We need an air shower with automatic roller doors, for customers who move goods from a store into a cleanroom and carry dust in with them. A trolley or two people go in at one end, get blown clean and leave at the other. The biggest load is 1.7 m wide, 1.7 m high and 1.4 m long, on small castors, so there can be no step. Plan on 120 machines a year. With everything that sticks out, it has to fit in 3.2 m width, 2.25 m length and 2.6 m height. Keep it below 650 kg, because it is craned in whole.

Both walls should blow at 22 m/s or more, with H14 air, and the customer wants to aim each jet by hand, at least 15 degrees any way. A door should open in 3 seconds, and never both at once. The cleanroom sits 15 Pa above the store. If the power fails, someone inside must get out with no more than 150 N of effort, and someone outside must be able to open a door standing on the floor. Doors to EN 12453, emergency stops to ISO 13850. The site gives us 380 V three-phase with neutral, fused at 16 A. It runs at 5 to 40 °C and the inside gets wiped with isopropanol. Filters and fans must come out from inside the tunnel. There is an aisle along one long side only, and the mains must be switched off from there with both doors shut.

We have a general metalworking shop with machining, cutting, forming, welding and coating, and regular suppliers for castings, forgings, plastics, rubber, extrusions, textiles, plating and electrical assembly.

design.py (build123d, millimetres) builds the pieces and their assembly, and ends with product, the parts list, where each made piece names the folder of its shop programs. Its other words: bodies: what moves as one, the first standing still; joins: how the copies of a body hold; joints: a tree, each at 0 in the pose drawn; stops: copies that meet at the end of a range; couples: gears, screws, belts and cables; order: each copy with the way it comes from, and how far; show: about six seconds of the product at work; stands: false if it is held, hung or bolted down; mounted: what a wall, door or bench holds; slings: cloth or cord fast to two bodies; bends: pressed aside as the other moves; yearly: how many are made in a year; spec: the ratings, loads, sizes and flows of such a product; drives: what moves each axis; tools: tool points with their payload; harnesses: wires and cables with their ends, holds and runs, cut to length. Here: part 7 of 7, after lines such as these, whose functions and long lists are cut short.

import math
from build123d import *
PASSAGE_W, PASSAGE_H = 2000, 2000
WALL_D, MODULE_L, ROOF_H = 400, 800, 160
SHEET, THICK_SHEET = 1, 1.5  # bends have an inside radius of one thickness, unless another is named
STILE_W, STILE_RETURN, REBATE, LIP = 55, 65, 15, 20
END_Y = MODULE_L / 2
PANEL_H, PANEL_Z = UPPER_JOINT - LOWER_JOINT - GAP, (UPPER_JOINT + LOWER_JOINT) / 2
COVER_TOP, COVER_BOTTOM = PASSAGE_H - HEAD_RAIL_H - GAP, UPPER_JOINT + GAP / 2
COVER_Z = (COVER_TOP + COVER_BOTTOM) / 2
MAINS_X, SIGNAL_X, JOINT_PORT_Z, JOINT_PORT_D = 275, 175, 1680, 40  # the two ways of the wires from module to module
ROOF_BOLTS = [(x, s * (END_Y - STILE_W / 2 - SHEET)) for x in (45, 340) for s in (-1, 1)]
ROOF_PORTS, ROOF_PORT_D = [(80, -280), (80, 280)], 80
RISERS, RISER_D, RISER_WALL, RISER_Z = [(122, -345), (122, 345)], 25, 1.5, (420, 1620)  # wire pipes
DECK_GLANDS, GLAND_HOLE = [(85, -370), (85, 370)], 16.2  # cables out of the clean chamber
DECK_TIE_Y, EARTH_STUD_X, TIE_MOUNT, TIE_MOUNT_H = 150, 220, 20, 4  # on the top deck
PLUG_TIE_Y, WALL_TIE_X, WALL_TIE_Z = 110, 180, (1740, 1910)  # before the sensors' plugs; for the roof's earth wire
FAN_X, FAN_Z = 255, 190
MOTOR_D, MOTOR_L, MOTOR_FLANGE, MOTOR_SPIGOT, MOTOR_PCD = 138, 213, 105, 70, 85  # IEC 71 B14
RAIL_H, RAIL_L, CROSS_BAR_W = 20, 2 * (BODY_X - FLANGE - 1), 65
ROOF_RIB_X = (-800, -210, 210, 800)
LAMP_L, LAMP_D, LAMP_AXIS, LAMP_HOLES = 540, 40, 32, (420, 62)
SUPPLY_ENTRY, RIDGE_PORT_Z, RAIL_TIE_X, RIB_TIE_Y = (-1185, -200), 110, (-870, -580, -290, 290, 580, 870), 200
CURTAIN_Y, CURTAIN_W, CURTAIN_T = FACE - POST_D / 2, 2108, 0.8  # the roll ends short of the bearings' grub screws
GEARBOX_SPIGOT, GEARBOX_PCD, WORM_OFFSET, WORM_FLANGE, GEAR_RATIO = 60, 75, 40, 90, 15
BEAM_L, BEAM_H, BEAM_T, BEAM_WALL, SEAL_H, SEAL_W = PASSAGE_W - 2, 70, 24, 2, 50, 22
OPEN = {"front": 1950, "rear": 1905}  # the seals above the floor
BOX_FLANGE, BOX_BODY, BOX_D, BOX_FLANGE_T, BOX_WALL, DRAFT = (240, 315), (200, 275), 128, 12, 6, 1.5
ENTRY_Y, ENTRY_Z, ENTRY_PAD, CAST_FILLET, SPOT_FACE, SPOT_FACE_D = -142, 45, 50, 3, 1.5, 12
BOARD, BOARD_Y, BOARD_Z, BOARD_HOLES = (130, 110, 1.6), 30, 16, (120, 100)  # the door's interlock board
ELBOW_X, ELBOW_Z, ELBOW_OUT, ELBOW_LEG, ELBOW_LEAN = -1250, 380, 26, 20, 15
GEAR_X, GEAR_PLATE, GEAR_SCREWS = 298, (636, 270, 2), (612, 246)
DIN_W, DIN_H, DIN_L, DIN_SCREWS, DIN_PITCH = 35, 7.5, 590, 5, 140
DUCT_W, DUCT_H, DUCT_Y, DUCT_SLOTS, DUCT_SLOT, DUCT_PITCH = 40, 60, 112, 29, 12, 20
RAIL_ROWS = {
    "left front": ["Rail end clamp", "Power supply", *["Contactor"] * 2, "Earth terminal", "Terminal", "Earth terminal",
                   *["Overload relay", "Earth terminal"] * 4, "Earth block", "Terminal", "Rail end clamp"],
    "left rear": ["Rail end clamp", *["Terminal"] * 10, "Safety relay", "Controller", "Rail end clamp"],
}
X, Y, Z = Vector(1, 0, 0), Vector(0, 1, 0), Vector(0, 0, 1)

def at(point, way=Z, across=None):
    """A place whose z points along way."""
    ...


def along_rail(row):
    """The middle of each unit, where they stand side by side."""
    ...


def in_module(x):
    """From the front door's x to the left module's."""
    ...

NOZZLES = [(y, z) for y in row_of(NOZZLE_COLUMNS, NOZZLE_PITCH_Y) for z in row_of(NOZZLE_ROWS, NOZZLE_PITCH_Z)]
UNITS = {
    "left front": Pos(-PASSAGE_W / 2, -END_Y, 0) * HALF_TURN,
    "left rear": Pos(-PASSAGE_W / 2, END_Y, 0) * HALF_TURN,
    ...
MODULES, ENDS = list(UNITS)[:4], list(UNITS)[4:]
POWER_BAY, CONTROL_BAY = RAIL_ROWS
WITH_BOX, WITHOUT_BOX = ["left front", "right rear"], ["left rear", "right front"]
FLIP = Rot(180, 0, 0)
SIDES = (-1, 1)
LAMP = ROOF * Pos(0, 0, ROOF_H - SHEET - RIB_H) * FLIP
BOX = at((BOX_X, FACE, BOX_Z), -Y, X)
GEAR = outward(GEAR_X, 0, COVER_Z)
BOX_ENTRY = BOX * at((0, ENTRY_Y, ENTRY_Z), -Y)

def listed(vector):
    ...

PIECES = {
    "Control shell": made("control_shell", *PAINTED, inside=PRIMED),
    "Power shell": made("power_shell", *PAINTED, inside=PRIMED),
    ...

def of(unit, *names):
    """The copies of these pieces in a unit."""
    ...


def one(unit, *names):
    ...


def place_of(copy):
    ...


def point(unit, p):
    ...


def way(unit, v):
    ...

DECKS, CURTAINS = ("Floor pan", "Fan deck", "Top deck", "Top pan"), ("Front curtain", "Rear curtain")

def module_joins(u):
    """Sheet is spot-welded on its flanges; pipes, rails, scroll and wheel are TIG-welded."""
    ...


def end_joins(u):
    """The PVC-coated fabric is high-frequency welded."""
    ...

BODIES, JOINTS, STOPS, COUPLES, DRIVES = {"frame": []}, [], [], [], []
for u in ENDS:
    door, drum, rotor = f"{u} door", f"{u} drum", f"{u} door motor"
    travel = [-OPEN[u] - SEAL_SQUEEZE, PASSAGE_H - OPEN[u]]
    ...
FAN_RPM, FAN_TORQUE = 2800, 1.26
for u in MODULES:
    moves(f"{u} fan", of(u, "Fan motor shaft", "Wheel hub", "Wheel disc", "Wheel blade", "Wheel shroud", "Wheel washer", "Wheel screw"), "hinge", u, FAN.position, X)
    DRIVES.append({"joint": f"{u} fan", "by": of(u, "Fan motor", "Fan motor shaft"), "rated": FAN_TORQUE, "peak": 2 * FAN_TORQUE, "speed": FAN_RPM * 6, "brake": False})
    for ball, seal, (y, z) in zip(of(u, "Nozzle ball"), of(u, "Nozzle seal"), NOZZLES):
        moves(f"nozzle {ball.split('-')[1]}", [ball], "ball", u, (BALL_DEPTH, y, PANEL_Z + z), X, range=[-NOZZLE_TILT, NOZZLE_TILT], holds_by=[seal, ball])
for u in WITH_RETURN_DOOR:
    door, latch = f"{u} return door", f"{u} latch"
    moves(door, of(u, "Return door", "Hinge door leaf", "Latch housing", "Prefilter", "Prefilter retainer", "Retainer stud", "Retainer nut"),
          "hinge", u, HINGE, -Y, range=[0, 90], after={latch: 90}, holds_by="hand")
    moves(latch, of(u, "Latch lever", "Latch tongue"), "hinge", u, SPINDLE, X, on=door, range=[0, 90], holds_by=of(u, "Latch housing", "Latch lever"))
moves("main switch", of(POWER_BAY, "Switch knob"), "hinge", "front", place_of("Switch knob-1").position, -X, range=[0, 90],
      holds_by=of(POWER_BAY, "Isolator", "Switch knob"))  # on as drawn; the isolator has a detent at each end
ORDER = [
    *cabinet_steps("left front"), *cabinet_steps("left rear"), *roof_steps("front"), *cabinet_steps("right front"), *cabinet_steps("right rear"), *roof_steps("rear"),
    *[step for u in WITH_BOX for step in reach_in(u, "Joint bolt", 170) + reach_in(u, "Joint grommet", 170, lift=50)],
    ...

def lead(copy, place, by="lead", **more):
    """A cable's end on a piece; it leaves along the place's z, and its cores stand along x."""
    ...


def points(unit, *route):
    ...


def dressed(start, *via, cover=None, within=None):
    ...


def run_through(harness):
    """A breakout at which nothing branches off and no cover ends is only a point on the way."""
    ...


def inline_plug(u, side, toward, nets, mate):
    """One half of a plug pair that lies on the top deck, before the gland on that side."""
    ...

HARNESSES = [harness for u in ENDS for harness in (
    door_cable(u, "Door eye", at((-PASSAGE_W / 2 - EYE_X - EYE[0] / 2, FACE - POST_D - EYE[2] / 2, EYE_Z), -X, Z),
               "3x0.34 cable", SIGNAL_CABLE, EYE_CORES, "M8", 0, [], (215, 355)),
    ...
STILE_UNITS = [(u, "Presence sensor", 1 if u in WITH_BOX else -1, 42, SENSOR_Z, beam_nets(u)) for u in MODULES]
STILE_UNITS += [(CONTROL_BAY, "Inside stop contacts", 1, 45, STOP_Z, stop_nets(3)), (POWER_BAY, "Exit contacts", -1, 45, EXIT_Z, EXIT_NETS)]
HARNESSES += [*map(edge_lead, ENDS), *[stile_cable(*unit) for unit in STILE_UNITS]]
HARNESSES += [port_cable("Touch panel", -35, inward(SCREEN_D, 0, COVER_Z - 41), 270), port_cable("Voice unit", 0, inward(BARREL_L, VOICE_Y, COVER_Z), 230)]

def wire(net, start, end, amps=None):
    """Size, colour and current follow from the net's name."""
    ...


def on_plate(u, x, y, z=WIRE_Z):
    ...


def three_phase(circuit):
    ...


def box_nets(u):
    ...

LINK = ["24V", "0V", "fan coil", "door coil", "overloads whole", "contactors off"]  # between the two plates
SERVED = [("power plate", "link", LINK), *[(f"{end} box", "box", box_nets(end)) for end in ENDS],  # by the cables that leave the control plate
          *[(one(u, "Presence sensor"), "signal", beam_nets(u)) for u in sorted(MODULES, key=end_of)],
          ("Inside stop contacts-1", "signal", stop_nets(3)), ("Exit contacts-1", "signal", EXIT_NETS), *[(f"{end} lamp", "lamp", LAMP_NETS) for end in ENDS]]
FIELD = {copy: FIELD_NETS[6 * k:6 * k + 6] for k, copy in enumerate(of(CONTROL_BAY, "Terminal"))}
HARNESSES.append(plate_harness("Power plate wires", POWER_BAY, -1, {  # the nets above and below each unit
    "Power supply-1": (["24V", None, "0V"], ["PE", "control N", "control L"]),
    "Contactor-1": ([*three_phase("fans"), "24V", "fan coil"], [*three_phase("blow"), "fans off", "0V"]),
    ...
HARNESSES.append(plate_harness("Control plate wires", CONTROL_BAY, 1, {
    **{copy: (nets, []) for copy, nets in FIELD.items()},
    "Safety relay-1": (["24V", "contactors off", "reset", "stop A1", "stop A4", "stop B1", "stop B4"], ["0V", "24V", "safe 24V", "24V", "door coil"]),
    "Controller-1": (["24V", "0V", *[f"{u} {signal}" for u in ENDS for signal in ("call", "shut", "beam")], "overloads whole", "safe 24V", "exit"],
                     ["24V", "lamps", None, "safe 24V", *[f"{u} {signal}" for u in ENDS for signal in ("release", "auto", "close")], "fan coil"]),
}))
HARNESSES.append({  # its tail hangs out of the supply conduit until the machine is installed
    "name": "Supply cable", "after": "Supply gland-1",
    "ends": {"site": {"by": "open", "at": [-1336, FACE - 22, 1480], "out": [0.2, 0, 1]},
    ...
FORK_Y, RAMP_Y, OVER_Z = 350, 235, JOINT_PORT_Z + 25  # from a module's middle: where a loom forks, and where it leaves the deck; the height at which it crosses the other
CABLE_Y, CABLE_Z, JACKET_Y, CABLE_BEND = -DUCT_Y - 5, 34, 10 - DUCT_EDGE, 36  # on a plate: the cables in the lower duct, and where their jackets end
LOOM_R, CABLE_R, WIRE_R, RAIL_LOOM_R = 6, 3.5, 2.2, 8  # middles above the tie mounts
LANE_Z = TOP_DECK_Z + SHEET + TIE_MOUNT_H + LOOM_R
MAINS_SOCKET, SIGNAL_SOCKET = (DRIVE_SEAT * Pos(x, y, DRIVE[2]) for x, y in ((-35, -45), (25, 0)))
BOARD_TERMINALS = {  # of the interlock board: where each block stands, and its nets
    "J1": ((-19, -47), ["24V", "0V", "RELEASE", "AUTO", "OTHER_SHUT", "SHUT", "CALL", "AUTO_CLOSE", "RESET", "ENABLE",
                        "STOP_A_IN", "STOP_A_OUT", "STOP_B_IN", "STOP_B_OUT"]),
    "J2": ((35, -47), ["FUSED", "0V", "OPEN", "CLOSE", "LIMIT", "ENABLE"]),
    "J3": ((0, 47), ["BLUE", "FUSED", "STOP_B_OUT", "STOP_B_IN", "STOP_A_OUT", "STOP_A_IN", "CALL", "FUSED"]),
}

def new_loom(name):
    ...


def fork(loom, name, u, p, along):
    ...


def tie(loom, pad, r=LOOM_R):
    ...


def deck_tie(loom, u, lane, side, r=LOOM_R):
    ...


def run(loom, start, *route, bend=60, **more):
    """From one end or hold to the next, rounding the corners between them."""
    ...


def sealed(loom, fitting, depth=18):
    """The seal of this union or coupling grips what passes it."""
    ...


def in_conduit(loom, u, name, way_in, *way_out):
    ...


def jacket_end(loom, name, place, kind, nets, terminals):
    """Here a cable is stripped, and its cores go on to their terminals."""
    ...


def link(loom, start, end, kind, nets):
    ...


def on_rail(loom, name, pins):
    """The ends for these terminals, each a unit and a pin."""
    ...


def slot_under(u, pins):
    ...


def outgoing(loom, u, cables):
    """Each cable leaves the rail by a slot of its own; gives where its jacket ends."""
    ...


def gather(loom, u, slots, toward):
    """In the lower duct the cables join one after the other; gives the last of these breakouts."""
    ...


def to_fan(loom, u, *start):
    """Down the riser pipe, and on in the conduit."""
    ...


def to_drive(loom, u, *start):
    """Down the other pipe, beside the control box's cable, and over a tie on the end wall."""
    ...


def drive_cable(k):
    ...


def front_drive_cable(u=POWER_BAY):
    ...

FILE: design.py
def earth_wires(loom, trunk):
    """From the earth block, one to each wall module and each half of the roof; gives the breakout at which they join the cables."""
    studs = [stud for u in MODULES for stud in of(u, "Earth stud", "Roof stud")]
    pins = [("Earth block-1", pin + 1) for pin in range(len(studs))]
    loom["wires"] += [wire("PE", terminal, f"{stud}.1") for terminal, stud in zip(on_rail(loom, "bonds", pins), studs)]
    x = slot_under(POWER_BAY, pins)
    joint = run(loom, trunk, fork(loom, "earth breakout", POWER_BAY, (GEAR * Pos(x + CABLE_BEND, CABLE_Y, CABLE_Z)).position, Y))
    loom["runs"].append(dressed(joint, *[on_plate(POWER_BAY, x, y, CABLE_Z) for y in (CABLE_Y, JACKET_Y)], "bonds at Earth block-1"))
    wall_y = SHEET + TIE_MOUNT_H + WIRE_R - END_Y
    for u in MODULES:
        side = -1 if u in WITH_BOX else 1
        routes = [[deck_tie(loom, u, MAINS_X, side, WIRE_R if u == POWER_BAY else LOOM_R), point(u, (EARTH_STUD_X, side * 70, LANE_Z))]]
        if u in WITHOUT_BOX:
            low, high = (tie(loom, pad, WIRE_R) for pad in of(u, "Wall tie mount"))
            to_wall = points(u, (MAINS_X - 40, -RAMP_Y, LANE_Z), (WALL_TIE_X, wall_y, LANE_Z + 50))
            loom["runs"] += [dressed(deck_tie(loom, u, MAINS_X, -1), *to_wall, low), dressed(low, high)]
            port = [(*ROOF_PORTS[0], PASSAGE_H + z) for z in (-30, 2 * RAIL_H)]
            into_rail = [(ROOF_PORTS[0][0], ROOF_BOLTS[0][1], PASSAGE_H + 2 * RAIL_H), (WALL_TIE_X - 45, ROOF_BOLTS[0][1], PASSAGE_H + 5)]
            routes.append([high, *points(u, (WALL_TIE_X, wall_y, COVER_TOP), *port, *into_rail)])
        for stud, route, out in zip(of(u, "Earth stud", "Roof stud"), routes, (Y * side, -X)):
            loom["ends"][stud] = {"on": stud, "by": "ring M6", "at": listed((place_of(stud) * Pos(0, 0, 1)).position), "out": way(u, out), "row": listed(Z)}
            loom["runs"].append(dressed(*route, stud))
    return joint


def wall_loom():
    """Fans, the rear door's drive and the earth wires. It reaches the right wall through the ceiling conduits."""
    left_front, left_rear, right_front, right_rear = MODULES
    loom = new_loom("Wall loom")
    fans = {f"{u} fan": ("fan", [*three_phase(f"fan {k}"), "PE"], [*[(f"Overload relay-{k}", pin) for pin in (1, 2, 3)], (f"Earth terminal-{k + 3}", 1)])
            for k, u in enumerate(MODULES, 1)}
    trunk = earth_wires(loom, gather(loom, POWER_BAY, outgoing(loom, POWER_BAY, drive_cable(1) | fans), 1))
    left = run(loom, trunk, fork(loom, "left fork", left_front, (GEAR * Pos(DIN_L / 2 + 5, CABLE_Y, CABLE_Z)).position, Y))
    loom["runs"].append(dressed(left, point(left_front, (MAINS_X, 30 - FORK_Y, LANE_Z)), deck_tie(loom, left_front, MAINS_X, -1, WIRE_R)))
    riser = fork(loom, "riser fork", left_front, (RISERS[0][0] + 50, RISERS[0][1], OVER_Z), X)
    to_fan(loom, left_front, run(loom, left, point(left_front, (GEAR_X - CABLE_Z, -FORK_Y, JOINT_PORT_Z)), riser))
    low, (x, y) = LANE_Z + 25, RISERS[1]
    second, first = (sealed(loom, coupling, 0) for coupling in of("front", "Conduit coupling"))
    right = fork(loom, "right fork", right_front, (x + 80, y, low), X)
    in_conduit(loom, "front", "Left ceiling conduit", [riser, point(left_front, (*RISERS[0], OVER_Z))], first)
    in_conduit(loom, "front", "Middle ceiling conduit", [first], second)
    in_conduit(loom, "front", "Right ceiling conduit", [second], point(right_front, (x, y, low)), right)
    ways_in = {left_rear: [left, *points(left_rear, (MAINS_X, END_Y + 40, JOINT_PORT_Z), (MAINS_X, END_Y - 25, JOINT_PORT_Z), (MAINS_X, FORK_Y - 40, LANE_Z))],
               right_front: [right, *points(right_front, (MAINS_X, y, low), (MAINS_X, RAMP_Y, LANE_Z))]}
    for u, way_in in ways_in.items():
        near, far = (deck_tie(loom, u, MAINS_X, side) for side in (1, -1))
        to_fan(loom, u, run(loom, run(loom, *way_in, near), far), *points(u, (MAINS_X, 20 - FORK_Y, LANE_Z), (SIGNAL_X + 30, -FORK_Y, OVER_Z)))
    rear = run(loom, right, point(right_front, (MAINS_X, y, JOINT_PORT_Z)), fork(loom, "rear fork", right_rear, (MAINS_X, 20 - END_Y, JOINT_PORT_Z), Y))
    to_fan(loom, right_rear, rear, point(right_rear, (MAINS_X, 30 - FORK_Y, OVER_Z)))
    near, far = (deck_tie(loom, right_rear, MAINS_X, side) for side in SIDES)
    run(loom, rear, *points(right_rear, (MAINS_X, 20 - FORK_Y, JOINT_PORT_Z), (MAINS_X, -RAMP_Y, LANE_Z)), near)
    to_drive(loom, right_rear, run(loom, near, far), point(right_rear, (MAINS_X, RAMP_Y, LANE_Z)))
    return loom

def to_box(loom, end, u, start):
    """Down the riser pipe and up the box's conduit, where the cable from the board to the door drive lies beside it."""
    (x, y), elbow_x = (RISERS[1][0], RISERS[1][1] - 5), in_module(ELBOW_X)
    elbow = fork(loom, f"{end} elbow", u, (elbow_x, END_Y - 15, ELBOW_Z), Y)
    run(loom, start, *points(u, (SIGNAL_X, RAMP_Y - 30, LANE_Z), (x, y - 80, JOINT_PORT_Z), (x, y, JOINT_PORT_Z), (x, y, ELBOW_Z), (elbow_x, y, ELBOW_Z)), elbow)
    entry = fork(loom, f"{end} entry", end, (BOX_ENTRY * Pos(0, 0, -15)).position, Z)
    in_conduit(loom, end, "Box conduit", [elbow, point(u, (elbow_x, END_Y + ELBOW_OUT + 2, ELBOW_Z - 3))], entry)
    for name, ref, nets in ((f"{end} box", "J1", box_nets(end)), (f"{end} commands", "J2", BOARD_TERMINALS["J2"][1])):
        (block_x, block_y), pads = BOARD_TERMINALS[ref]
        loom["ends"][f"{end} {ref}"] = {"board": one(end, "Interlock board"), "ref": ref}
        jacket_end(loom, name, UNITS[end] * BOX * at((block_x / 2, BOARD_Y + block_y - 55, ENTRY_Z - 10), Y), "box",
                   [net if net == pad else f"{net}>{pad}" for net, pad in zip(nets, pads)], [f"{end} {ref}.{pin + 1}" for pin in range(len(pads))])
        loom["runs"].append([entry, 59, name])
    loom["ends"][f"{u} drive"] = lead(one(u, "Door drive"), UNITS[u] * SIGNAL_SOCKET, "M12 8", fitted_in_place=True)
    link(loom, f"{end} commands", f"{u} drive", "signal", BOARD_TERMINALS["J2"][1])
    run(loom, elbow, *points(u, (elbow_x, y - 30, ELBOW_Z), *[(SIGNAL_SOCKET * Pos(0, up, 130)).position for up in (70, 0)]), f"{u} drive")


def over_the_passage(loom, start):
    """Up into the rear roof, along its rail and down into the right wall; the lamps' cables leave on the way."""
    right_rear, rail_y, ridge_z = MODULES[-1], SHEET + STILE_W / 2, PASSAGE_H + RIDGE_PORT_Z
    rail = [tie(loom, pad, RAIL_LOOM_R) for pad in of("rear", "Tie mount")[:0:-1]]
    rail_z = loom["holds"][rail[0]]["at"][2]
    up, down = ([*points(u, (*port, low), (*port, PASSAGE_H + 55)), [s * PASSAGE_W / 2, rail_y, PASSAGE_H + 45], [s * (PASSAGE_W / 2 - 85), rail_y, rail_z]]
                for s, u, port, low in zip(SIDES, (CONTROL_BAY, right_rear), ROOF_PORTS[::-1], (OVER_Z, COVER_TOP - 60)))
    run(loom, start, *up, rail[0], cover="ties")
    for a, b in zip(rail, rail[1:]):
        run(loom, a, b, cover="ties")
    for end, ridge in zip(ENDS, ([[0, 90, ridge_z], [0, -90, ridge_z]], [])):
        socket, rib = LAMP * at((LAMP_L / 2, 0, LAMP_AXIS), X, Y), tie(loom, one(end, "Tie mount"), CABLE_R)
        rib_x, rib_z = ROOF_RIB_X[2], loom["holds"][rib]["at"][2]
        loom["ends"][f"{end} lamp"] = lead(one(end, "Lamp"), UNITS[end] * socket, "spring", pitch=3.5)
        run(loom, rail[len(rail) // 2 - 1], [-rib_x - 20, rail_y, rail_z], [-rib_x, rail_y + 10, ridge_z], *ridge, point(end, (rib_x, -130, rib_z)), rib)
        run(loom, rib, *points(end, (rib_x, -280, rib_z), *[(socket * Pos(x, 0, 60)).position for x in (-80, 0)]), f"{end} lamp")
    right = fork(loom, "right fork", right_rear, (SIGNAL_X, ROOF_PORTS[0][1], OVER_Z + 30), Z)
    return run(loom, rail[-1], *down[::-1], point(right_rear, (SIGNAL_X, ROOF_PORTS[0][1], COVER_Z)), right)


def control_loom():
    """Everything at 24 V."""
    left_front, left_rear, right_front, right_rear = MODULES
    loom, pins = new_loom("Control loom"), iter((copy, pin + 1) for copy, nets in FIELD.items() for pin in range(len(nets)))
    trunk = gather(loom, CONTROL_BAY, outgoing(loom, CONTROL_BAY, {end: (kind, nets, [next(pins) for _ in nets]) for end, kind, nets in SERVED}), -1)
    left = run(loom, trunk, on_plate(CONTROL_BAY, -FORK_Y, CABLE_Y, CABLE_Z), fork(loom, "left fork", left_rear, (SIGNAL_X + 40, FORK_Y, JOINT_PORT_Z - 5), X))
    front = run(loom, left, point(left_rear, (SIGNAL_X, FORK_Y, JOINT_PORT_Z)), fork(loom, "front fork", left_front, (SIGNAL_X, 20 - END_Y, JOINT_PORT_Z), Y))
    right = over_the_passage(loom, left)
    supply = [("Terminal-2", pin + 1) for pin in range(len(LINK))]
    jacket = UNITS[POWER_BAY] * GEAR * Pos(along_rail(RAIL_ROWS[POWER_BAY])[-2], JACKET_Y + 15, DUCT_H) * FLIP
    run(loom, front, point(left_front, (SIGNAL_X, 20 - FORK_Y, JOINT_PORT_Z)), listed((jacket * Pos(0, 0, -60)).position),
        jacket_end(loom, "power plate", jacket, "link", LINK, on_rail(loom, "link", supply)))
    ways_in = {left_front: [front, point(left_front, (SIGNAL_X, 20 - FORK_Y, JOINT_PORT_Z))],
               left_rear: [left, point(left_rear, (SIGNAL_X, FORK_Y, JOINT_PORT_Z - 10))],
               right_front: [right, point(right_rear, (SIGNAL_X, ROOF_PORTS[0][1], JOINT_PORT_Z)), point(right_front, (SIGNAL_X, FORK_Y - 30, JOINT_PORT_Z))],
               right_rear: [right]}
    landed = {}
    for u, way_in in ways_in.items():
        side = -1 if u in WITH_BOX else 1
        foot = (SIGNAL_X, ROOF_PORTS[0][1] if u == right_rear else side * RAMP_Y, LANE_Z)
        landed[u] = run(loom, *way_in, point(u, foot), deck_tie(loom, u, SIGNAL_X, side, CABLE_R if u == right_front else LOOM_R)), side
    for u, name, side, *_, nets in STILE_UNITS:
        start, near = landed[u]
        loom["ends"][one(u, name)] = inline_plug(u, side, -side, nets, f"{one(u, name)} cable.plug")
        across = points(u, (SIGNAL_X, near * 90, LANE_Z), (DECK_GLANDS[0][0], near * 90 if side == near else 0, LANE_Z))
        if side != near:
            start, across = run(loom, start, *across, tie(loom, one(u, "Plug tie mount"), CABLE_R)), []
        run(loom, start, *across, one(u, name))
    for end, u in zip(ENDS, WITH_BOX):
        to_box(loom, end, u, run(loom, landed[u][0], deck_tie(loom, u, SIGNAL_X, 1)))
    return loom


def button_wires(u):
    """From the board to the lid, with slack to open it."""
    blocks, nets = {"Close": (1, 2), "Stop": (3, 4, 5, 6), "Open": (7, 8)}, BOARD_TERMINALS["J3"][1]
    ends = {name: lead(one(u, f"{name} contacts"), place_of(one(u, f"{name} contacts")) * at((0, 20, -34), Y, X), "ferrule", pitch=6) for name in blocks}
    return {
        "name": f"{u.title()} button wires", "after": one(u, "Board screw"),
        "ends": {"board": {"board": one(u, "Interlock board"), "ref": "J3"}, **ends},
        "holds": {"fork": {"at": point(u, (BOX * Pos(0, 30, BOX_D - 15)).position), "along": listed(Z)}},
        "runs": [{"via": ["board", 260, point(u, (BOX * Pos(0, 120, BOX_D / 2)).position), "fork"], "cover": "ties"}, *[["fork", 110, name] for name in blocks]],
        "wires": [wire(nets[pin - 1], f"board.{pin}", f"{name}.{k}") for name, pins in blocks.items() for k, pin in enumerate(pins, 1)],
    }


HARNESSES += [front_drive_cable(), wall_loom(), control_loom(), *map(button_wires, ENDS)]

SHOW = [
    {"move": {"rear door": -OPEN["rear"]}, "seconds": 1.8},
    {"move": {"front door": -OPEN["front"]}, "seconds": 1.8},
    {"move": {f"{u} fan": 720 for u in MODULES}, "seconds": 1, "steady": True},
    {"move": {"front door": 0}, "seconds": 1.8},
]

product = {
    "name": "Cargo air shower with two high-speed roller doors",
    "yearly": 120,
    "pieces": PIECES,
    "bodies": BODIES,
    "joins": [join for u in MODULES for join in module_joins(u)] + [join for u in ENDS for join in end_joins(u)],
    "joints": JOINTS,
    "stops": STOPS,
    "couples": COUPLES,
    "bends": [[one("front", *CURTAINS), guide] for guide in of("front", "Entry guide")[::2]],  # the outer guides turn in the fabric that comes off the roll curled
    "slings": [[one(u, *CURTAINS), f"{u} drum", f"{u} door"] for u in ENDS],
    "drives": DRIVES,
    "tools": [{"on": one(u, "Bottom beam"), "at": point(u, (0, CURTAIN_Y, OPEN[u] + SEAL_H)), "payload_kg": 5.5} for u in ENDS],  # the unwound fabric and its bars
    "order": ORDER,
    "harnesses": [run_through(harness) for harness in HARNESSES],
    "show": SHOW,
    "stands": False,
    "mounted": [one(u, "Floor pan") for u in MODULES],
    "spec": {
        "grams": 580000,
        "size": [2860, 2000, 2355], "volts": 380, "watts": 3000, "rpm": FAN_RPM, "range_c": [5, 40],
        "wetted": of(POWER_BAY, "Filter wall", "Nozzle panel") + [one(POWER_BAY, "Nozzle ball")], "meets": ["air", "isopropanol"],
        "flows": [{"of": "air", "bar": 0.007, "in": point(u, (WALL_D - 25, 0, FAN_Z)), "out": point(u, (10, NOZZLES[0][0], PANEL_Z + NOZZLES[0][1]))} for u in MODULES],
        "mates": [["Scroll drive plate-1", f"PCD {MOTOR_PCD}"], ["Gearbox mount-1", f"PCD {GEARBOX_PCD}"]],
    },
}
